**Hand-over after the visit to the network operator**

They need an insulation piercing connector. It joins a house service wire (the tap) to one core of a low-voltage aerial bundled cable (the main) without stripping either. Fitters work from a ladder in gloves, with the main live but no load on the tap. Each connector is used once, but must come off again.

**Cores (HD 626, aluminium, insulation 1.2 to 1.8 mm)**
- Main: 16 to 95 mm², 7 to 16 mm over insulation, conductor 4.7 to 12 mm. It stays uncut.
- Tap: 10 to 25 mm², 6 to 9.5 mm over insulation, conductor 3.8 to 6 mm. It arrives from either side, and its cut end must be covered.
- One model takes any pair.

**Fitting**
- Crews carry a 13 mm socket and no torque wrench. The connector must show when it is tight enough.
- At most 100 N of hand force on a 200 mm wrench, frost included.
- The same socket must take it off.
- It arrives open and in one piece, with nothing loose to drop.

**Service**
- 0.6/1 kV, 100 A, and the 2.3 kA for one second that a 25 mm² tap can stand.
- EN 50483-4, with 6 kV under water.
- No live metal within reach; whatever the socket touches must be dead.
- Outdoors, −50 to +50 °C.

**Size:** within 60 mm along the cable, 55 mm across and 95 mm high as delivered. It hangs on one core, so 125 g at most.

**Business:** 500,000 a year. It is sold by tender in bulk, so this is a cheap product and cost matters a great deal.

**Maker:** a plastics moulder with a small press shop. The tool room wants moulds without side slides. Final assembly is a short hand line, with no gluing and no adjusting.

**Design reasoning**

## What the two cores ask

The extreme pairs set the geometry. A 12 mm conductor may sit beside one of 3.8 mm, and a 4.7 mm one beside one of 6 mm. The main enters from the side and the tap from an end. Teeth must pass up to 1.8 mm of insulation and still bite aluminium.

The bolt must suit a 13 mm socket on removal, which points to M8. I set the tightening torque at 15 Nm, or 15/0.2 = 75 N of hand force, leaving room for frost. With a torque coefficient of 0.21, the clamp load is 15/(0.21 × 0.008) ≈ 9 kN. The bolt then carries 9,000/36.6 = 246 MPa, against a proof stress of 580 MPa for class 8.8.

## Where the bolt stands

| Layout | At the brief's limits | Verdict |
|---|---|---|
| One bolt between the cores | Axes 12 and 12.5 mm away; each core gets about 4.5 kN | Chosen |
| One bolt beside both cores, with a heel opposite | Heel at 11 mm, cores at 20 mm on average: 9 × 11/31 = 3.2 kN for both | Two thirds of the force is lost |
| A bolt outside each core | 11 + 13.8 + 12.8 + 10.6 + 11 = 59 mm across; another 42 g of steel | Too wide, and 152 g |

The stack is 2.4 mm of washer, 11.5 of crown, 24 of opening, 16.5 down to the nut and 8 of nut: 62.4 mm. A 65 mm bolt fills the nut from the start. An 80 mm bolt would make the connector 99 mm high.

## Jaws that tilt

Rigid parallel jaws cannot grip the extreme pair. The tap teeth stand 0.6 mm taller than the main teeth, so the gaps differ by 12 − 3.8 − 1.2 = 7 mm. Over 24.5 mm that is 16°. The opposite pair needs about 6°. I give the jaws room for 18° and 9°.

The lower jaw carries a tube round the bolt. It pivots in an 11 mm waist between two guides, in the plane of the clamped cores, which keeps opposing teeth in line. The crown is arched to R20, so the washer stays in line with the tilted bolt. The bolt hole is oblong, 21 mm the way the bolt swings and 8.8 mm across.

Lugs on the lower jaw run in windows in the upper jaw's legs. At full opening they drop into notches that hold the jaw square.

## Teeth that meet metal

Two blades in each jaw pass either side of the bolt, each bridging main to tap. A pair of teeth straddles each conductor, which wedges between them.

If the jaws closed fully, to 8 mm between faces, the points would be 2.0 mm apart on the main and 0.8 mm on the tap. The thinnest conductors are 4.0 and 3.2 mm thick where the teeth strike, so 1 mm or more of bite is available on each side.

The blades are 2.5 mm spring-temper brass, tinned to meet aluminium. An upper blade's back covers 31 × 2.5 = 77 mm², so 4.5 kN presses the nylon at 58 MPa on average. Its bridge narrows to about 18.6 mm², and a quarter of 100 A gives 1.3 A/mm².

## A head that breaks when tight

A clutch adds pieces. A metal bolt that shears under its only hexagon leaves nothing for the socket, and one with a second hexagon is a special part. So a plastic head covers the steel one, and its drive hexagon twists off at a 0.8 mm wall. The torsion modulus is 2 × 0.866 × 12.2² × 0.8 = 206 mm³; at 73 MPa that is 15 Nm. PBT takes up little water, so damp hardly shifts it. The spent collar pulls off and bares the 13 mm steel hexagon.

## Water and the cut end

Soft pads surround the teeth, with groove floors 1.1 mm below the points. I expect the thinnest pair to stop the jaws about 8.4 mm apart. A 7 mm main then sinks (7 − 4.6)/2 = 1.2 mm into each pad. Grease fills what remains.

The tap's end goes into a greased blind sleeve in a soft cap. Caps on both legs would measure 2 × 32.6 = 65 mm. One cap, on a rail in one leg, keeps the length at 53 mm. With a rail on the other leg too, the fitter would pull the cap off to move it across, loose to drop, and a cap left off bares a live end. So the other leg has a plain window, and the connector is turned half round about its bolt to swap its ends.

## Pieces and how they are made

| Piece | Material | Process | What it asks |
|---|---|---|---|
| Upper body, 1 | PA6-GF30 | Moulded round two blades | Windows, notches and the one rail open toward the roof |
| Lower body, 1 | PA6-GF30 | Moulded round two blades and the nut | Parting under the lugs, pockets between the blades |
| Blades, 2 upper and 2 lower | Brass C260, tinned | Stamped | Tool corners of R0.5 or more, 3 mm keying hole |
| Seals, 2 | TPE | Second shot on each body | Steel shuts on the tooth points; a grade that bonds to nylon |
| End cap, 1 | TPE | Injection moulded | Lip soft enough to strip off its core |
| Torque head, 1 | PBT-GF30 | Injection moulded | The core pin sets the neck |
| M8 x 65 flange bolt, flange nut, conical washer | Steel, zinc flake | Bought | Standard sizes |
| Grease | Silicone | Bought, metered | Eight tooth sites and the cap |

At 500,000 a year, dedicated moulds and a blanking die are justified.

## Putting it together

1. Mould the bodies round their inserts, then the seals onto them.
2. Meter grease onto the teeth and into the cap.
3. Push the lower jaw between the legs until its lugs snap into the windows.
4. Slide the cap down its rail, where its edges wedge.
5. Press the torque head onto the bolt and add the washer.
6. Run the bolt through both jaws into the nut.

## Verdicts

- **Main cores:** entry met without slack. The mouth is 16 mm to the soft pad, which a 95 mm² core brushes, and 17.3 mm to the teeth.
- **Tap from either side:** entry met, with 16 mm between the open pads. The cap stays on its one rail, and turning the connector half round about its bolt swaps the ends, to be tried on a bundle.
- **Cut end covered:** by the blind sleeve, as drawn. A 9.5 mm core must stretch its 8.3 mm bore and 5.6 mm lip; the push by gloved hand, in frost too, is to be tested.
- **Any pair:** tilt met, 16° needed and 18° available. Bite missed on a thin, dry main that the fitter hasn't seated, as told below; on the rest to be tested.
- **Socket, hand force:** 13 mm met; 75 N nominal. Frost may add a quarter, about 94 N; to be tested.
- **Shows when tight:** the hexagon breaks off. The neck must be tuned on its core pin by breaking samples.
- **Removal:** 13 mm steel hexagon met; the collar's pull-off force is to be tested.
- **One piece, open:** met as assembled; the hold of the cap's wedge and of the torque head's ribs in transit is to be tested.
- **100 A:** missed until the clamp force is sure to last, as told below; heat cycling to be tested.
- **2.3 kA:** 575 A per blade warms the brass by about 18 K; the contact points are to be tested.
- **0.6/1 kV, EN 50483-4, 6 kV under water:** to be tested.
- **No live metal within reach:** once clamped, the teeth are buried in the cores and pads; to be tested with a test finger.
- **Dead bolt:** met by layout, with just under 3 mm of nylon from blades to washer at the worst tilt and 5.5 mm to the nut. The shank has two thinner walls: about 1.4 mm beside the lower blades and 1 mm of tube.
- **−50 to +50 °C:** to be tested.
- **Size and mass:** met, 53 × 47 × 84 mm and 110 g.
- **No side slides, no gluing or adjusting on the line:** met.
- **Cost:** not costed; material, moulding, stamping and line time have to be priced before release.

These weak spots stay open, each with what must change or be worked out:
- The round washer bears on the arched crown along only 13 mm. I estimate local stress above 110 MPa and 0.3 mm of bedding-in. Another 0.25 mm of settling could halve the clamp force. A slack live joint can overheat, so the washer's load must be spread over more of the crown, with no less nylon between it and the blades, and the clamp force left after heat cycling measured. That need is missed. A saddle hollowed to R20 would spread the load, but the arch runs only 18° each way and then goes flat, so a tilted saddle would ride on its edge. A longer arch takes up to 1 mm of nylon off the crown's shoulders above the blades. Saddle, arch, crown height and bolt length have to be worked out together.
- The upper blade's edge under the washer may just reach yield, and I estimate about 100 MPa in the nylon at the rim of the nut's flange. The blade's depth has to be worked out together with the saddle, and the nut needs a wider seat, sized for the nylon's creep at +50 °C.
- A 95 mm² core lies more than 1 mm outside the middle of its teeth, so one tooth of each pair bites deeper. The bite left to the other has to be worked out, and the main teeth moved if it is too shallow.
- A thin, dry main held hard against the back stop may meet only the inner teeth. The fitter must seat it in the groove. Gloves make that unsure and a half-made contact can overheat, so the upper seal's ramp must seat the core by itself, to be tried on dry 7 mm cores and on 95 mm² ones. That need is missed too. The ramp's 35° slope moves a core outward only while friction stays below tan 35° = 0.7, which dry rubber can exceed, and a taller ramp stands in the way of a 95 mm² core. Its slope, height and hardness have to be worked out together.

The model below has none of these changes yet, and all four points hold up its release.

design.py (build123d, millimetres) builds the pieces and their assembly, and ends with product, the parts list, where each made piece names the folder of its shop programs. Its other words: bodies: what moves as one, the first standing still; joins: how the copies of a body hold; joints: a tree, each at 0 in the pose drawn; after: joints that move first; holds_by: the pair that keeps a setting, or hand, or load; stops: copies that meet at the end of a range; followers: pushed along until they touch; order: each copy with the way it comes from, and how far; show: about six seconds of the product at work; stands: false if it is held, hung or bolted down; mounted: what a wall, door or bench holds; comes_out: pulls right out; carries: the load of its use; yearly: how many are made in a year; spec: the ratings, loads, sizes and flows of such a product; turn: leaves its place by turning.

FILE: design.py
"""Insulation piercing connector for aerial bundled cable: main 16-95 mm2, tap 10-25 mm2."""
from math import radians, tan

from build123d import *


# Each jaw has its face on z = 0 and its teeth toward +z; the cables run along x.
MAIN_Y, TAP_Y = 12, -12.5  # cable axes, from the bolt
GROOVE_Y = 12.8  # middle of the main groove: thick cores rest on the back stop, and so lie further out
DRAFT = 0.6
DECK = 1  # the seal's web lies this deep in the face
TROUGH_R, TROUGH_DEPTH = 8, 3
OPEN_GAP = 24  # between the jaws' faces, as delivered
ROCK, ROCK_BACK = 18, 9  # room for the jaws' tilt on 95 with 10 mm2, and on 16 with 25
PIVOT_Z = 6  # they rock about the plane of the clamped cables

# Blades
BLADE_T, BLADE_X = 2.5, 9.5
UPPER_BLADE = (4.6, (8.3, 5.6, 3), 2.6)  # top of the bridge; depths of the back's middle, shoulders and ends; of the key hole
LOWER_BLADE = (1.2, (11, 7.5, 4), 4.9)
BRIDGE_L, BACK_L, SHOULDER_Y, BLADE_R = 4, 6, 11.5, 2
TOOTH_H, HAUNCH, TOOTH_LAND, TOOTH_R = 3.2, 2.5, 0.4, 0.5  # the bridge joins the teeth under the cables' insulation
FLANK_ANGLE, GULLET_ANGLE = 28, 18
MAIN_TEETH = (MAIN_Y, 2.8, 3)  # place, pitch and height, for conductors of 4.7 to 12
TAP_TEETH = (TAP_Y, 2.4, 3.6)  # for conductors of 3.8 to 6
KEY_D = 3  # the nylon runs through this hole

# Seal and grease
PAD_X, PAD_L, PAD_W, MAIN_PAD_H, TAP_PAD_H = 9.9, 7.6, 9.8, 2.9, 4
MAIN_GROOVE, TAP_GROOVE = (GROOVE_Y, 6.5), (TAP_Y, 4.5)  # place and radius, for HD 626 cores of 7 to 16 and 6 to 9.5
PROUD = 1.1  # teeth above the groove's floor: any core sinks 1.2 or more into the pad, all round its punctures
STRIP_W, STRIP_H, SKIN = 5.4, 2.2, 1
RAMP_Y, RAMP_L, RAMP_ANGLE = 7.1, 2.2, 35
WEB_W, WINDOW_L, WINDOW_W = 18, 13.8, 14
GREASE_L, GREASE_W, GREASE_H = 6.4, 6.6, 3.95  # even dabs

# Lower body
LOWER_L, LOWER_TAP_SIDE, LOWER_MAIN_SIDE = 30, 20, 21.5
LOWER_CREASE, LOWER_H, LOWER_CHAMFER = 7, 12.3, 2.1
RELIEF_FROM = 1.5  # below this the tap side leans in, to clear the wall as the jaws rock
TUBE_D, TUBE_H, BORE_D = 10.6, 11, 8.3
BOSS_D, BOSS_DEPTH = 19, 27
LUG_SPAN, LUG_Y, LUG_W, LUG_H, LUG_DEPTH = 33, -9.5, 3, 2.5, 5  # the lugs stand 3 nearer the bolt than the slots' middle
POCKET_L, MAIN_POCKET, TAP_POCKET = 10.5, (13.7, 9.4), (-12.3, 7.4)  # place and width
NOSE_W, NOSE_DEPTH = 1.5, 0.3
POCKET_DEPTH, WELL_W, WELL_DEPTH = 8.5, 13.6, 11
CORING_X, CORING_Y, CORING_L, CORING_W, CORING_TIP, CORING_DEPTH = 9.3, 19.5, 4.2, 5.4, 1.6, 8
NUT_SEAT, BOSS_BORE, ROOT_L, ROOT_W, ROOT_H = 16.5, 11, 25.4, 21.6, 9

# Upper body
UPPER_L, RAIL_SPAN = 30.6, 40.2
ROOF_L, ROOF_H, ROOF_DRAFT, EAVES = 25, 5.8, 5, 1
CROWN_W, CROWN_EDGE, CROWN_H, CROWN_R = 28.6, 7.9, 11.5, 20
CROWN_CORING_Y, CROWN_CORING_L, CROWN_CORING_W, CROWN_CORING_DEPTH = 11.4, 11, 2.2, 6
LIP_H, LIP_ROOT, LIP_TIP = 6, 2.4, 1.2
WALL_T, WALL_H = 1.8, 20.5
LEG_W, CHEEK_T, CHEEK_H = 21.6, 2.4, 32.5
UPPER_SIDE = LEG_W / 2 - TAP_Y  # wall and lip both pass outside the lower body
HORN_Y, HORN_LAND = 8.5, 3
CHEEK_Y, HORN_FROM = 5.8, 13  # cheeks and guides are the main cable's back stop
SLOT_W, SLOT_END, RAIL_END = 17, 28.4, 30.8
NOTCH_W, NOTCH_H = 3.4, 3.5  # the lugs drop into notches, which hold the open jaw square
RAIL_X, RAIL_W, RAIL_DEPTH = 17.9, 2, 1  # groove for the cap's flange
GUIDE_L, GUIDE_H, GUIDE_BORE, GUIDE_MOUTH = 13.4, 11.5, 11, 5.6
FUNNEL_L, FUNNEL_W = 11.6, 16  # leads the tube into the guides
SWING_W, SWING_DEPTH = 9.6, 3.6  # room for the tube's end
EYE_L, EYE_W = 8.4, 21  # the bolt hole flares to an oblong, so that the jaws can rock

# End cap
CAP_W, CAP_STRAIGHT, CAP_H, CAP_WALL, CAP_DRAFT = 16.4, 11.4, 15.3, 1.2, 0.7
FLANGE_W, FLANGE_T, FLANGE_END = 18.4, 1.2, 9.4
BEAD_L, BEAD_H, BOW_H = 7, 0.35, 0.4  # swells on the flange's edges and face that wedge it in the rail
SLEEVE_X, SLEEVE_D, SLEEVE_MOUTH, SLEEVE_BORE = 5, 11, 9.8, 8.3  # blind socket for the tap's cut end
GLAND_D, GLAND_Z, GLAND_T = 5.6, 2, 0.6  # its lip stretches round any HD 626 core of 6 to 9.5
FILL_D, FILL_L = 5.4, 10  # slug of grease

# Bolt set: DIN 6921 M8 x 65, DIN 6923 M8, NF E 25-511 L8; all hexagons ISO 272, 13 across flats
BOLT_D, BOLT_L, PITCH, AF = 8, 65, 1.25, 13
HEAD_H, NUT_H, BEARING_D, BEARING_T = 8.1, 8, 17.9, 1.2  # head and nut have flanges
WASHER_D, WASHER_BORE, WASHER_T, WASHER_H = 22, 8.2, 1.6, 2.4  # conical: it follows as nylon and strands settle

# Torque head
COLLAR_D, COLLAR_H, DRIVE_H, DRIVE_BORE = 24, 11.5, 7.7, 7.5
RIM_W, RIM_H, MOAT_D = 1, 0.4, 16.8
LIFT = 0.2  # the collar clears the washer
SOCKET_AF, RIB_AF, RIB_R, RIB_H = 13.1, 12.4, 0.4, 2  # light ribs: the spent collar pulls off by hand and bares the steel hexagon
NECK_Z, NECK_WALL = 9.5, 0.8  # an even hexagonal wall, 206 mm3 in torsion, shears at 15 Nm

STATIONS = [Pos(-BLADE_X, 0), Pos(BLADE_X, 0)]
PADS = [Pos(-PAD_X, 0), Pos(PAD_X, 0)]
NUT_PLACE = Pos(0, 0, -NUT_SEAT) * Rot(180, 0, 0)
STANDING = (Align.CENTER, Align.CENTER, Align.MIN)


def lean(height, angle=DRAFT):
    return height * tan(radians(angle))


def hexagon(across_flats):
    return RegularPolygon(across_flats / 2, 6, major_radius=False)


def teeth(y, pitch, tip):
    """Corners (y, z, radius) of a pair of teeth before its gullet is cut, from the bridge outward."""
    top = (pitch + TOOTH_LAND) / 2
    return [(y - top - lean(HAUNCH, FLANK_ANGLE), tip - HAUNCH, BLADE_R), (y - top, tip, TOOTH_R),
            (y + top, tip, TOOTH_R), (y + top + lean(TOOTH_H, FLANK_ANGLE), tip - TOOTH_H, BLADE_R)]


def gullet(y, pitch, tip):
    """The V between two teeth. They straddle the conductor, which wedges in it: that centres it and ends the bite."""
    depth = (pitch - TOOTH_LAND) / 2 / lean(1, GULLET_ANGLE)
    half = lean(depth + TOOTH_H, GULLET_ANGLE)
    return [(y, tip - depth, TOOTH_R), (y + half, tip + TOOTH_H, BLADE_T / 2), (y - half, tip + TOOTH_H, BLADE_T / 2)]


def blade_outline(bridge, depths, _):
    def half(y, pitch, tip):
        row = teeth(abs(y), pitch, tip)
        back = [(at, -depth, BLADE_R) for at, depth in zip((BACK_L / 2, SHOULDER_Y, row[-1][0]), depths)]
        return [(BRIDGE_L / 2, bridge, BLADE_R), *row, *back[::-1]]
    return half(*MAIN_TEETH)[::-1] + [(-y, z, radius) for y, z, radius in half(*TAP_TEETH)]


def rounded(corners):
    with BuildSketch(mode=Mode.PRIVATE) as shape:
        Polygon(*[c[:2] for c in corners], align=None)
        for y, z, radius in corners:
            fillet(shape.vertices().sort_by_distance((y, z, 0))[0], radius)
    return shape.sketch


def make_blade(sizes):
    with BuildPart() as blade:
        with BuildSketch(Plane.YZ):
            add(rounded(blade_outline(*sizes)))
            add([rounded(gullet(*row)) for row in (MAIN_TEETH, TAP_TEETH)], mode=Mode.SUBTRACT)
            with Locations((0, -sizes[-1])):
                Circle(KEY_D / 2, mode=Mode.SUBTRACT)
        extrude(amount=BLADE_T / 2, both=True)
    return blade.part


def seal_bed(length=UPPER_L):
    """The room in a jaw's face that takes the seal: two cable troughs and the deck between them."""
    with BuildPart() as bed:
        with BuildSketch(Plane.YZ):
            with Locations((GROOVE_Y, TROUGH_R - TROUGH_DEPTH), (TAP_Y, TROUGH_R - TROUGH_DEPTH)):
                Circle(TROUGH_R)
            Rectangle(2 * MAIN_Y, 2 * DECK)
            split(bisect_by=Plane.XZ)
        extrude(amount=length / 2, both=True)
    return bed.part


def ridge(height):
    """Cover of an upper blade's tall bridge. It ends in a ramp that leads a thin main core onto the teeth, and gives way to a thick one."""
    toe = RAMP_Y + RAMP_L
    with BuildPart() as cover:
        with BuildSketch(Plane.YZ):
            Polygon((-WEB_W / 2, 0), (toe + 0.2, 0), (toe, height - lean(RAMP_L, RAMP_ANGLE)), (RAMP_Y, height),
                    (-BRIDGE_L, height), (-WEB_W / 2, STRIP_H + SKIN), align=None)
        extrude(amount=STRIP_W, both=True)
        with BuildSketch():
            Rectangle(STRIP_W + 0.3, 2 * MAIN_Y)
        extrude(amount=height, taper=1.5, mode=Mode.INTERSECT)
    return cover.part


def make_seal(blade):
    with BuildPart() as seal:
        # web and the feet of the pads
        with BuildSketch():
            Rectangle(2 * PAD_X + PAD_L, WEB_W)
            with Locations(PADS), Locations((0, MAIN_Y), (0, TAP_Y)):
                Rectangle(PAD_L, PAD_W)
            RectangleRounded(WINDOW_L, WINDOW_W, 1, mode=Mode.SUBTRACT)
        extrude(amount=-TROUGH_DEPTH)
        add(seal_bed(), mode=Mode.INTERSECT)
        # strips over the blades' bridges
        with BuildSketch(), Locations(PADS):
            Rectangle(STRIP_W, WEB_W)
        extrude(amount=STRIP_H)
        fillet(seal.edges().group_by(Axis.Z)[-1].filter_by(Axis.Y), 0.5)
        # pads, grooved for the cables
        for (y, _, tip), height, (middle, radius) in (MAIN_TEETH, MAIN_PAD_H, MAIN_GROOVE), (TAP_TEETH, TAP_PAD_H, TAP_GROOVE):
            with BuildSketch(), Locations(PADS), Locations((0, y)):
                Rectangle(PAD_L, PAD_W)
            extrude(amount=height, taper=1.5)
            with BuildSketch(Plane.YZ), Locations((middle, tip - PROUD + radius)):
                Circle(radius)
            extrude(amount=UPPER_L / 2, both=True, mode=Mode.SUBTRACT)
        if blade == UPPER_BLADE:
            with Locations(PADS):
                add(ridge(blade[0] + SKIN))
        with Locations(STATIONS):
            add(make_blade(blade), mode=Mode.SUBTRACT)
    return seal.part


def make_grease(y):
    with BuildPart() as dab:
        with BuildSketch(), Locations((0, y)):
            RectangleRounded(GREASE_L, GREASE_W, 2.4)
        extrude(amount=GREASE_H)
        fillet(dab.edges().group_by(Axis.Z)[-1], 0.7)
        add([STATIONS[0] * make_seal(LOWER_BLADE), make_blade(LOWER_BLADE)], mode=Mode.SUBTRACT)
    return dab.part


def make_lower_body():
    underside = Plane.XY.offset(-LOWER_H)
    width, from_tap_side = LOWER_TAP_SIDE + LOWER_MAIN_SIDE, (Align.CENTER, Align.MIN)
    with BuildPart() as body:
        with BuildSketch(Plane.XY.offset(-LUG_DEPTH)) as plan, Locations((0, -LOWER_TAP_SIDE)):
            Rectangle(LOWER_L, width, align=from_tap_side)
        extrude(amount=LUG_DEPTH, taper=DRAFT)
        extrude(plan.sketch, LUG_DEPTH - LOWER_CREASE, taper=DRAFT)
        with BuildSketch(underside, mode=Mode.PRIVATE) as sole, Locations((0, -LOWER_TAP_SIDE)):
            Rectangle(LOWER_L - 2 * LOWER_CHAMFER, width - 0.4, align=from_tap_side)
        loft([body.faces().sort_by(Axis.Z)[0], sole.sketch])
        split(bisect_by=Plane((0, -LOWER_TAP_SIDE, -RELIEF_FROM), z_dir=(0, 1, lean(1, ROCK))))
        # lugs that ride in the legs' slots, with a lead-in
        with BuildSketch(Plane.XZ.offset(-LUG_Y)) as lugs, Locations((0, -LUG_DEPTH)):
            Trapezoid(LUG_SPAN, LUG_H, 88, align=from_tap_side)
            chamfer(lugs.vertices().group_by(Axis.Y)[-1], 1.1)
        extrude(amount=LUG_W / 2, both=True)
        add(seal_bed(LUG_SPAN), mode=Mode.SUBTRACT)
        # noses that back the main pads
        with BuildSketch(Plane.XY.offset(-NOSE_DEPTH)), Locations(PADS), Locations((0, MAIN_Y + PAD_W / 2)):
            Rectangle(NOSE_W, NOSE_W, align=from_tap_side)
        extrude(amount=-TROUGH_DEPTH)
        # pockets between the blades, the main one with a tapered rib
        with BuildSketch():
            for y, pocket_w in MAIN_POCKET, TAP_POCKET:
                with Locations((0, y)):
                    RectangleRounded(POCKET_L, pocket_w, 2.2)
        extrude(amount=-POCKET_DEPTH, taper=1, mode=Mode.SUBTRACT)
        with Locations((0, WEB_W / 2 + 0.2, -POCKET_DEPTH)):
            Cone(1.5, 0.6, POCKET_DEPTH - TROUGH_DEPTH, align=STANDING)
        # tube that shrouds the bolt, standing in a well that clears the upper body's guides
        with BuildSketch():
            RectangleRounded(WINDOW_L, WELL_W, 1)
        extrude(amount=-WELL_DEPTH, taper=1, mode=Mode.SUBTRACT)
        with Locations((0, 0, -WELL_DEPTH)):
            Cone(TUBE_D / 2 + lean(WELL_DEPTH), TUBE_D / 2 - lean(TUBE_H), WELL_DEPTH + TUBE_H, align=STANDING)
        chamfer(body.faces().sort_by(Axis.Z)[-1].edges(), 0.3)
        # coring of the main side's corners, clear of the blades
        for x in -CORING_X, CORING_X:
            for z, coring_w in (0, CORING_W), (CORING_DEPTH, CORING_TIP):
                with BuildSketch(underside.offset(z)), Locations((x, CORING_Y - lean(z) - coring_w / 2)):
                    RectangleRounded(CORING_L - 2 * lean(z), coring_w, 0.6)
            loft(mode=Mode.SUBTRACT)
        # nut boss; its root spreads the nut's push under the blades
        with BuildSketch(underside):
            Ellipse(ROOT_L / 2, ROOT_W / 2)
        with BuildSketch(underside.offset(-ROOT_H)) as boss:
            Circle(BOSS_D / 2 + 0.1)
        loft()
        extrude(boss.sketch, LOWER_H + ROOT_H - BOSS_DEPTH, taper=1)
        # rooms of the nut, the bolt and the blades
        add(NUT_PLACE * flanged_hexagon(NUT_H), mode=Mode.SUBTRACT)
        with BuildSketch(Plane.XY.offset(-BOSS_DEPTH)):
            Circle(BOSS_BORE / 2)
        extrude(amount=BOSS_DEPTH - NUT_SEAT - NUT_H, taper=1, mode=Mode.SUBTRACT)
        with BuildSketch(Plane.XY.offset(-NUT_SEAT)):
            Circle(BORE_D / 2)
        extrude(amount=NUT_SEAT + TUBE_H, taper=-0.5, mode=Mode.SUBTRACT)
        with Locations(STATIONS):
            add(make_blade(LOWER_BLADE), mode=Mode.SUBTRACT)
    return body.part


def u_shape(width, end):
    """A leg's outline, seen along x: so wide at z = 0, narrowing by the draft to a round end."""
    straight = end - width / 2 + lean(end)
    top, foot = width / 2 + lean(ROOF_H), width / 2 - lean(straight)
    with BuildSketch(mode=Mode.PRIVATE) as shape:
        with BuildLine():
            sides = Polyline((foot, straight), (top, -ROOF_H), (-top, -ROOF_H), (-foot, straight))
            TangentArc(sides @ 1, sides @ 0, tangent=sides % 1)
        make_face()
    return Pos(TAP_Y, 0) * shape.sketch


def slot_room(notch_reach=RAIL_SPAN / 2 + 2):
    """The slot of one leg and its notch; both are open toward the roof."""
    with BuildPart() as slot:
        with BuildSketch(Plane.YZ), Locations((LUG_Y, OPEN_GAP + LUG_DEPTH)):
            Trapezoid(NOTCH_W + 2 * lean(NOTCH_H, 20), NOTCH_H, 70, align=(Align.CENTER, Align.MAX))
        extrude(amount=notch_reach)
        extrude(Plane.YZ * u_shape(SLOT_W, SLOT_END), RAIL_SPAN / 2 + 2)
        split(bisect_by=Plane((UPPER_L / 2, 0, 0), z_dir=(1, 0, -lean(1))))
    return slot.part


def rail_room():
    """The same room in the cap's leg, with the groove for the cap's flange, in which the notch ends."""
    with BuildPart() as room:
        extrude(Plane.YZ * u_shape(SLOT_W + 2 * RAIL_DEPTH, SLOT_END + RAIL_DEPTH), RAIL_SPAN / 2)
        for side in -1, 1:
            split(bisect_by=Plane((RAIL_X - side * RAIL_W / 2, 0, 0), z_dir=(side, 0, -lean(1))))
        add(slot_room(RAIL_X - RAIL_W / 3))
    return room.part


def flare(length, width, z):
    """The bolt hole from its waist, which fits the tube, out to an oblong at z."""
    with BuildPart() as hole:
        with BuildSketch(Plane.XY.offset(PIVOT_Z)):
            SlotCenterToCenter(0.3, GUIDE_BORE, rotation=90)
        with BuildSketch(Plane.XY.offset(z)):
            SlotOverall(width, length, rotation=90)
        loft()
    return hole.part


def bolt_eye():
    """Toward the crown the hole is hardly longer than the bolt is thick, which leaves the washer a long seat."""
    with BuildPart() as eye:
        with BuildSketch(Plane.XY.offset(PIVOT_Z)):
            Rectangle(EYE_L, 2 * EYE_W)
        extrude(amount=-PIVOT_Z - CROWN_H, taper=-DRAFT)
        add(flare(FUNNEL_L, EYE_W, -CROWN_H), mode=Mode.INTERSECT)
    return eye.part


def make_upper_body():
    with BuildPart() as leg:
        with BuildSketch(Plane.YZ):
            add(u_shape(LEG_W, CHEEK_H))
            Polygon((TAP_Y, -ROOF_H), (CHEEK_Y - 0.4, -ROOF_H), (CHEEK_Y, HORN_FROM), (HORN_Y - 0.1, WALL_H - HORN_LAND),
                    (HORN_Y, WALL_H), (TAP_Y + 5.5, CHEEK_H - 1.7), align=None)
        extrude(amount=RAIL_SPAN / 2)
        split(bisect_by=Plane((UPPER_L / 2 + CHEEK_T, 0, 0), z_dir=(-1, 0, -lean(1))))
        extrude(Plane.YZ * u_shape(LEG_W, RAIL_END), RAIL_SPAN / 2 + 1)
        split(bisect_by=Plane((RAIL_SPAN / 2, 0, 0), z_dir=(-1, 0, -lean(1))))
        split(bisect_by=Plane((UPPER_L / 2, 0, 0), z_dir=(1, 0, -lean(1))))
    with BuildPart() as body:
        add(leg.part)
        mirror(about=Plane.YZ)
        # roof, chamfered at both ends
        with BuildSketch():
            Rectangle(UPPER_L, 2 * UPPER_SIDE)
        extrude(amount=-ROOF_H, taper=DRAFT)
        with BuildSketch(Plane.XZ):
            Polygon((RAIL_SPAN / 2, 0), (RAIL_SPAN / 2 - 0.05, -EAVES), (ROOF_L / 2, -ROOF_H), (RAIL_SPAN, -ROOF_H), (RAIL_SPAN, 0), align=None)
            mirror(about=Plane.YZ)
        extrude(amount=RAIL_SPAN, both=True, mode=Mode.SUBTRACT)
        split(bisect_by=Plane((0, -UPPER_SIDE, 0), z_dir=(0, 1, lean(1, ROOF_DRAFT))))
        add(seal_bed(), mode=Mode.SUBTRACT)
        # flat wall on the tap side, lip on the main side
        with BuildSketch(Plane.YZ) as wall, Locations((-UPPER_SIDE, 0)):
            Trapezoid(WALL_T, WALL_H, 90 - DRAFT, align=Align.MIN)
            chamfer(wall.vertices().sort_by_distance((0, WALL_H, 0))[0], 0.6)  # leads the lower jaw in
        extrude(amount=UPPER_L / 2 + 1, both=True)
        with BuildSketch(), Locations((0, UPPER_SIDE)):
            Rectangle(UPPER_L, LIP_ROOT, align=(Align.CENTER, Align.MAX))
        with BuildSketch(Plane.XY.offset(LIP_H)), Locations((0, UPPER_SIDE - lean(LIP_H))):
            Rectangle(UPPER_L - 2 * lean(LIP_H), LIP_TIP, align=(Align.CENTER, Align.MAX))
        loft()
        # only the cap's leg has a rail, so that nobody moves the cap across; this jaw is turned over, which brings -x to the cap
        add([slot_room(), rail_room().mirror(Plane.YZ)], mode=Mode.SUBTRACT)
        # crown, arched so that the washer bears in line with the bolt at any tilt; it beds in as the bolt is tightened
        with BuildSketch(Plane.YZ) as arch:
            with BuildLine():
                seat = CenterArc((0, CROWN_R - CROWN_H), CROWN_R, 270 - ROCK, 2 * ROCK)
                Polyline(seat @ 1, (CROWN_W / 2, -CROWN_EDGE), (CROWN_W / 2 + 0.2, -ROOF_H),
                         (-CROWN_W / 2 - 0.2, -ROOF_H), (-CROWN_W / 2, -CROWN_EDGE), seat @ 0)
            make_face()
            fillet(arch.vertices().group_by(Axis.Y)[1], 1.5)
        extrude(amount=ROOF_L / 2, both=True)
        with BuildSketch(Plane.XZ):
            Polygon((ROOF_L / 2, -ROOF_H), (ROOF_L / 2 - 0.1, -CROWN_H), (ROOF_L / 2, -CROWN_H), align=None)
            mirror(about=Plane.YZ)
        extrude(amount=CROWN_W, both=True, mode=Mode.SUBTRACT)
        with BuildSketch(), Locations((0, -CROWN_CORING_Y), (0, CROWN_CORING_Y)):  # coring
            SlotOverall(CROWN_CORING_L, CROWN_CORING_W)
        extrude(amount=-CROWN_CORING_DEPTH, taper=1, mode=Mode.SUBTRACT)
        # two guides, left standing by the bolt hole, in which the tube slides and pivots
        with BuildSketch(Plane.XY.offset(-DECK)):
            RectangleRounded(GUIDE_L, 2 * CHEEK_Y, 0.6)
            Rectangle(GUIDE_MOUTH, 2 * CHEEK_Y, mode=Mode.SUBTRACT)
        extrude(amount=DECK + GUIDE_H, taper=DRAFT)
        add([bolt_eye(), flare(FUNNEL_L, FUNNEL_W, GUIDE_H)], mode=Mode.SUBTRACT)
        with BuildSketch(Plane.XY.offset(-SWING_DEPTH)):
            Rectangle(GUIDE_BORE - 0.1, SWING_W)
            Rectangle(EYE_L - 0.2, SWING_W, mode=Mode.SUBTRACT)
        extrude(amount=SWING_DEPTH + GUIDE_H, taper=-DRAFT, mode=Mode.SUBTRACT)
        with Locations(STATIONS):
            add(make_blade(UPPER_BLADE), mode=Mode.SUBTRACT)
    return body.part


def make_end_cap():
    floor = CAP_H - CAP_WALL
    with BuildPart() as cap:
        with BuildSketch():
            SlotCenterToCenter(CAP_STRAIGHT, CAP_W)
        extrude(amount=CAP_H, taper=CAP_DRAFT)
        fillet(cap.edges().group_by(Axis.Z)[-1], 1)
        with BuildSketch(), Locations((-CAP_STRAIGHT / 2, 0)):
            Circle(FLANGE_W / 2)
            Rectangle(CAP_STRAIGHT + FLANGE_END, FLANGE_W, align=(Align.MIN, Align.CENTER))
            RectangleRounded(BEAD_L, FLANGE_W + 2 * BEAD_H, 2.5, align=(Align.MIN, Align.CENTER))
        extrude(amount=FLANGE_T)
        with BuildSketch(Plane.XZ), Locations((0, FLANGE_T / 2)):
            Ellipse(CAP_STRAIGHT / 2, FLANGE_T / 2 + BOW_H)
            split(bisect_by=Plane.XZ.offset(-FLANGE_T / 2), keep=Keep.BOTTOM)
        extrude(amount=FLANGE_W / 2, both=True)
        # hollow, with the lipped sleeve standing in it
        with BuildPart(mode=Mode.SUBTRACT) as room:
            with BuildSketch():
                SlotCenterToCenter(CAP_STRAIGHT, CAP_W - 2 * CAP_WALL)
            extrude(amount=floor, taper=CAP_DRAFT)
            fillet(room.edges().group_by(Axis.Z)[-1], 0.6)
        with BuildSketch(Plane.XZ), Locations((SLEEVE_X, 0)):
            Polygon((SLEEVE_MOUTH / 2, 0), (SLEEVE_D / 2, 0), (SLEEVE_D / 2 + lean(floor), floor), (SLEEVE_BORE / 2 - lean(floor), floor),
                    (SLEEVE_BORE / 2, GLAND_Z + 2 * GLAND_T), (GLAND_D / 2, GLAND_Z + 1.5 * GLAND_T),
                    (GLAND_D / 2, GLAND_Z + GLAND_T / 2), (SLEEVE_BORE / 2, GLAND_Z), align=None)
        revolve(axis=Axis((SLEEVE_X, 0, 0), (0, 0, 1)))
    return cap.part


def make_cap_grease():  # the tap's end presses it up round the core
    with BuildPart() as slug, Locations((SLEEVE_X, 0, CAP_H - CAP_WALL - FILL_L)):
        Cylinder(FILL_D / 2, FILL_L, align=STANDING)
    return slug.part


def make_torque_head():
    top, recess = COLLAR_H + DRIVE_H, 2 * BEARING_T
    with BuildPart() as head:
        with BuildSketch():
            Circle(COLLAR_D / 2)
        extrude(amount=COLLAR_H, taper=DRAFT)
        fillet(head.edges().group_by(Axis.Z)[-1], 0.4)
        with BuildSketch(Plane.XY.offset(COLLAR_H)):
            Circle(COLLAR_D / 2 - RIM_W)
        extrude(amount=-RIM_H, taper=5, mode=Mode.SUBTRACT)
        with BuildSketch(Plane.XY.offset(COLLAR_H)):
            Circle(MOAT_D / 2)
        extrude(amount=NECK_Z - COLLAR_H, taper=1, mode=Mode.SUBTRACT)
        with BuildPart():  # drive hexagon, ISO 272
            with BuildSketch(Plane.XY.offset(NECK_Z)) as drive:
                hexagon(AF)
                fillet(drive.vertices(), 0.8)
            extrude(amount=top - NECK_Z, taper=0.5)
            with Locations((0, 0, top)):
                Cone(AF / 2 - 0.4 + top, AF / 2 - 0.4, top, align=(Align.CENTER, Align.CENTER, Align.MAX), mode=Mode.INTERSECT)
        # ribbed socket for the bolt's head, and the hollow that sets the neck
        with BuildSketch(Plane.XY.offset(HEAD_H - LIFT)):
            hexagon(SOCKET_AF)
        extrude(amount=-HEAD_H, taper=-0.5, mode=Mode.SUBTRACT)
        with BuildSketch(Plane.XY.offset(NECK_Z + NECK_WALL)) as neck:
            hexagon(AF - 2 * NECK_WALL)
            fillet(neck.vertices(), 0.4)
        extrude(amount=-HEAD_H, taper=-0.5, mode=Mode.SUBTRACT)
        with Locations((0, 0, HEAD_H - LIFT - RIB_H)), PolarLocations(RIB_AF / 2 + RIB_R, 3, 30):
            Cone(RIB_R / 2, RIB_R, RIB_H, align=STANDING)
        with BuildSketch(Plane.XZ):
            Polygon((0, 0), (BEARING_D / 2 + 0.4, 0), (BEARING_D / 2 + 0.3, recess), (DRIVE_BORE / 2 + 0.2, recess),
                    (DRIVE_BORE / 2, top), (0, top), align=None)
        revolve(mode=Mode.SUBTRACT)
    return head.part


def flanged_hexagon(height):
    with BuildPart() as blank:
        Cylinder(AF / 2 + 1.1, height, align=STANDING)
        chamfer(blank.edges().filter_by(GeomType.CIRCLE), 1.2)
        with BuildSketch():
            hexagon(AF)
        extrude(amount=height, mode=Mode.INTERSECT)
        Cylinder(BEARING_D / 2, BEARING_T, align=STANDING)
        with Locations((0, 0, BEARING_T)):
            Cone(BEARING_D / 2, AF / 2 - 0.5, BEARING_T, align=STANDING)
    return blank.part


def make_bolt():
    with BuildPart() as bolt:
        Cylinder(BOLT_D / 2, BOLT_L, align=(Align.CENTER, Align.CENTER, Align.MAX))
        chamfer(bolt.edges().sort_by(Axis.Z)[0], 0.6)
        add(flanged_hexagon(HEAD_H))
    return bolt.part


def make_nut():
    with BuildPart() as nut:
        add(flanged_hexagon(NUT_H))
        Hole(BOLT_D / 2)
    return nut.part


def make_washer():
    bore, rim, cone, land = WASHER_BORE / 2, WASHER_D / 2, WASHER_H - WASHER_T, 0.5
    with BuildPart() as washer:
        with BuildSketch(Plane.XZ):
            Polygon((bore, cone), (rim - land, 0), (rim, 0), (rim, WASHER_T), (bore + land, WASHER_H), (bore, WASHER_H), align=None)
        revolve()
    return washer.part


UPPER_Z = BOLT_L - WASHER_H - CROWN_H
LOWER_Z = UPPER_Z - OPEN_GAP
STROKE = OPEN_GAP - 2 * TAP_PAD_H

if __name__ == "__main__":
    upper, lower = Pos(0, 0, UPPER_Z) * Rot(0, 180, 0), Pos(0, 0, LOWER_Z)
    cap_z = UPPER_Z - SLOT_END - RAIL_DEPTH + (FLANGE_W + CAP_STRAIGHT) / 2
    cap = Location(Plane((RAIL_X - FLANGE_T / 2, TAP_Y, cap_z), x_dir=(0, 0, 1), z_dir=(1, 0, 0)))
    sites = [jaw * station for jaw in (upper, lower) for station in STATIONS]
    upper_blade, lower_blade = make_blade(UPPER_BLADE), make_blade(LOWER_BLADE)
    main_grease, tap_grease = make_grease(GROOVE_Y), make_grease(TAP_Y)
    assembly = Compound(children=[
        upper * make_upper_body(),  # Upper body-1
        lower * make_lower_body(),  # Lower body-1
        *[upper * station * upper_blade for station in STATIONS],  # Upper blade
        *[lower * station * lower_blade for station in STATIONS],  # Lower blade
        upper * make_seal(UPPER_BLADE),  # Upper seal-1
        lower * make_seal(LOWER_BLADE),  # Lower seal-1
        *[site * main_grease for site in sites],  # Main grease
        *[site * tap_grease for site in sites],  # Tap grease
        cap * make_end_cap(),  # End cap-1
        cap * make_cap_grease(),  # Cap grease-1
        lower * NUT_PLACE * make_nut(),  # Nut-1
        Pos(0, 0, BOLT_L - WASHER_H) * make_washer(),  # Washer-1
        Pos(0, 0, BOLT_L) * make_bolt(),  # Bolt-1
        Pos(0, 0, BOLT_L + LIFT) * make_torque_head(),  # Torque head-1
    ])


BLACK, WHITE = "#202024 plastic", "#e6edf0 plastic"
UP, DOWN = [0, 0, 1], [0, 0, -1]
TURN = 360 / PITCH  # degrees of the bolt for 1 mm
SHEAR_NM, CLAMP_N = 15, 9000
BITE = OPEN_GAP - 2 * PIVOT_Z  # travel at which the teeth stand in the thickest main and the thinnest tap
CAP_RISE = 5  # the cap grips the tap, and rides up its rail with it


def jaw_copies(jaw, sites):
    """Body, seal, blades and dabs of grease."""
    return (f"{jaw} body-1", f"{jaw} seal-1", [f"{jaw} blade-1", f"{jaw} blade-2"],
            [f"{name} grease-{n}" for name in ("Main", "Tap") for n in sites])


def jaw_body(body, seal, blades, dabs):
    return [body, seal, *blades, *dabs]


def jaw_joins(body, seal, blades, dabs):
    return [[seal, body, "overmould"], *([body, blade, "overmould"] for blade in blades),
            *([dab, seal, "glue"] for dab in dabs)]


def jaw_steps(body, seal, blades, dabs, face, nut=()):
    return [{"put": [*blades, *nut]},
            {"put": [body], "from": [-v for v in face], "travel": 45},
            {"put": [seal], "from": face, "travel": 40},
            {"put": dabs, "from": face, "travel": 40}]


def m8(male, length):
    return [{"male": male, "d": BOLT_D, "pitch": PITCH, "from": [0, 0, 0], "to": [0, 0, length]}]


def grease(grams):
    return {"bought": f"silicone grease, {grams} g", "material": "silicone grease", "finish": WHITE, "grams": grams}


UPPER, LOWER = jaw_copies("Upper", (1, 2)), jaw_copies("Lower", (3, 4))
product = {
    "name": "Insulation piercing connector",
    "yearly": 500000,
    "pieces": {
        "Upper body": {"folder": "upper_body", "material": "PA6-GF30", "finish": BLACK},
        "Lower body": {"folder": "lower_body", "material": "PA6-GF30", "finish": BLACK},
        # the strip is spring temper (H08, yield about 570 MPa)
        "Upper blade": {"folder": "upper_blade", "material": "brass C260", "finish": "tin"},
        "Lower blade": {"folder": "lower_blade", "material": "brass C260", "finish": "tin"},
        # the seals are a Shore 55 A grade that bonds to nylon, the cap is Shore 70 A
        "Upper seal": {"folder": "upper_seal", "material": "TPE", "finish": "black rubber"},
        "Lower seal": {"folder": "lower_seal", "material": "TPE", "finish": "black rubber"},
        "End cap": {"folder": "end_cap", "material": "TPE", "finish": BLACK},
        "Torque head": {"folder": "torque_head", "material": "PBT-GF30", "finish": BLACK},  # breaks at the same torque dry or damp
        "Bolt": {"bought": "hexagon flange bolt DIN 6921 M8x65, class 8.8, fully threaded, zinc flake",
                 "material": "steel", "finish": "zinc steel", "grams": 31, "threads": m8(True, -BOLT_L)},
        "Nut": {"bought": "hexagon flange nut DIN 6923 M8, class 8, zinc flake",
                "material": "steel", "finish": "zinc steel", "grams": 7, "threads": m8(False, NUT_H)},
        "Washer": {"bought": "conical spring washer NF E 25-511 L8, 8.2 x 22 x 1.6, zinc flake",
                   "material": "spring steel", "finish": "zinc steel", "grams": 4.1},
        "Main grease": grease(0.06),
        "Tap grease": grease(0.04),
        "Cap grease": grease(0.23),
    },
    "bodies": {"upper jaw": jaw_body(*UPPER), "lower jaw": [*jaw_body(*LOWER), "Nut-1"],
               "bolt": ["Bolt-1", "Torque head-1", "Washer-1"],  # the washer is loose on the shank, and the hexagon breaks off at last
               "cap": ["End cap-1", "Cap grease-1"]},
    "joins": [*jaw_joins(*UPPER), *jaw_joins(*LOWER), ["Lower body-1", "Nut-1", "overmould"], ["Torque head-1", "Bolt-1", "press"],
              ["Lower body-1", "Upper body-1", "snap"],  # the lugs snap past the legs' ends and then run free in the slots
              ["Cap grease-1", "End cap-1", "glue"]],
    "joints": [
        # the cables set the rocking angle and end it; the pivot stays in the guides' waist, where "at" lies after BITE
        {"name": "jaw", "type": "turn-slide", "on": "upper jaw", "moves": "lower jaw", "at": [0, 0, UPPER_Z - PIVOT_Z - BITE],
         "axis": UP, "about": [1, 0, 0], "range": {"slide": [0, STROKE], "turn": [-ROCK, ROCK_BACK]}, "after": {"bolt": BITE * TURN}, "holds_by": "load"},
        {"name": "bolt", "type": "screw", "on": "lower jaw", "moves": "bolt", "at": [0, 0, BOLT_L], "axis": DOWN, "pitch": PITCH,
         "range": [(NUT_SEAT - LOWER_Z - 2) * TURN, STROKE * TURN], "comes_out": True},
        {"name": "cap", "type": "slide", "on": "upper jaw", "moves": "cap", "at": [RAIL_X, TAP_Y, UPPER_Z], "axis": UP, "range": [0, 33],
         "comes_out": True, "holds_by": ["End cap-1", "Upper body-1"]},
    ],
    "followers": [{"joint": "jaw.slide", "between": ["Washer-1", "Upper body-1"], "toward": -1}],
    "stops": [{"joint": "jaw.slide", "at": 0, "between": ["Lower body-1", "Upper body-1"]},
              # with no cables the tap's pads meet here; even the thinnest conductors end the stroke sooner
              {"joint": "jaw.slide", "at": STROKE, "between": ["Lower seal-1", "Upper seal-1"]},
              {"joint": "cap", "at": 0, "between": ["End cap-1", "Upper body-1"]}],
    "order": [
        *jaw_steps(*UPPER, DOWN),
        {"group": "lower jaw", "steps": jaw_steps(*LOWER, UP, ["Nut-1"])},
        {"put": ["@lower jaw"], "from": DOWN, "travel": 35},
        {"group": "cap", "steps": [{"put": ["End cap-1"]}, {"put": ["Cap grease-1"], "from": [-1, 0, 0], "travel": 20}]},
        {"put": ["@cap"], "from": UP, "travel": 40},
        {"group": "bolt", "steps": [{"put": ["Bolt-1"]}, {"put": ["Torque head-1"], "from": UP, "travel": 12},
                                    {"put": ["Washer-1"], "from": DOWN, "travel": 70}]},
        {"put": ["@bolt"], "from": UP, "travel": 70},
    ],
    "show": [{"move": {"bolt": BITE * TURN, "cap": CAP_RISE}, "seconds": 2.4},
             {"move": {"jaw.turn": -13}, "seconds": 0.6},
             {"move": {"jaw.turn": 0}, "seconds": 0.6},
             {"move": {"bolt": STROKE * TURN}, "seconds": 1.4},
             {"move": {"bolt": 0, "cap": 0}, "seconds": 1.8}],
    "carries": [{"on": ["Lower blade-1", "Lower blade-2"], "newtons": CLAMP_N}],
    "stands": False,
    "mounted": ["Upper blade-1", "Upper blade-2"],  # it hangs on the cables by these, which take the same force
    "spec": {"volts": 1000, "amps": 100, "hz": 50, "ka": 2.3, "watts_lost": 1, "grams": 110,
             "mates": [["Torque head-1", "ISO 272 hexagon 13"], ["Upper seal-1", "HD 626 core 16-95 mm2"], ["End cap-1", "HD 626 core 10-25 mm2"]],
             "work": [{"drive": "bolt", "by": "arm", "out": "jaw.slide", "travel": STROKE, "newtons": CLAMP_N, "rated": 1000 * SHEAR_NM}],
             "loads": [{"joint": "bolt", "newton_metres": SHEAR_NM}]},
}
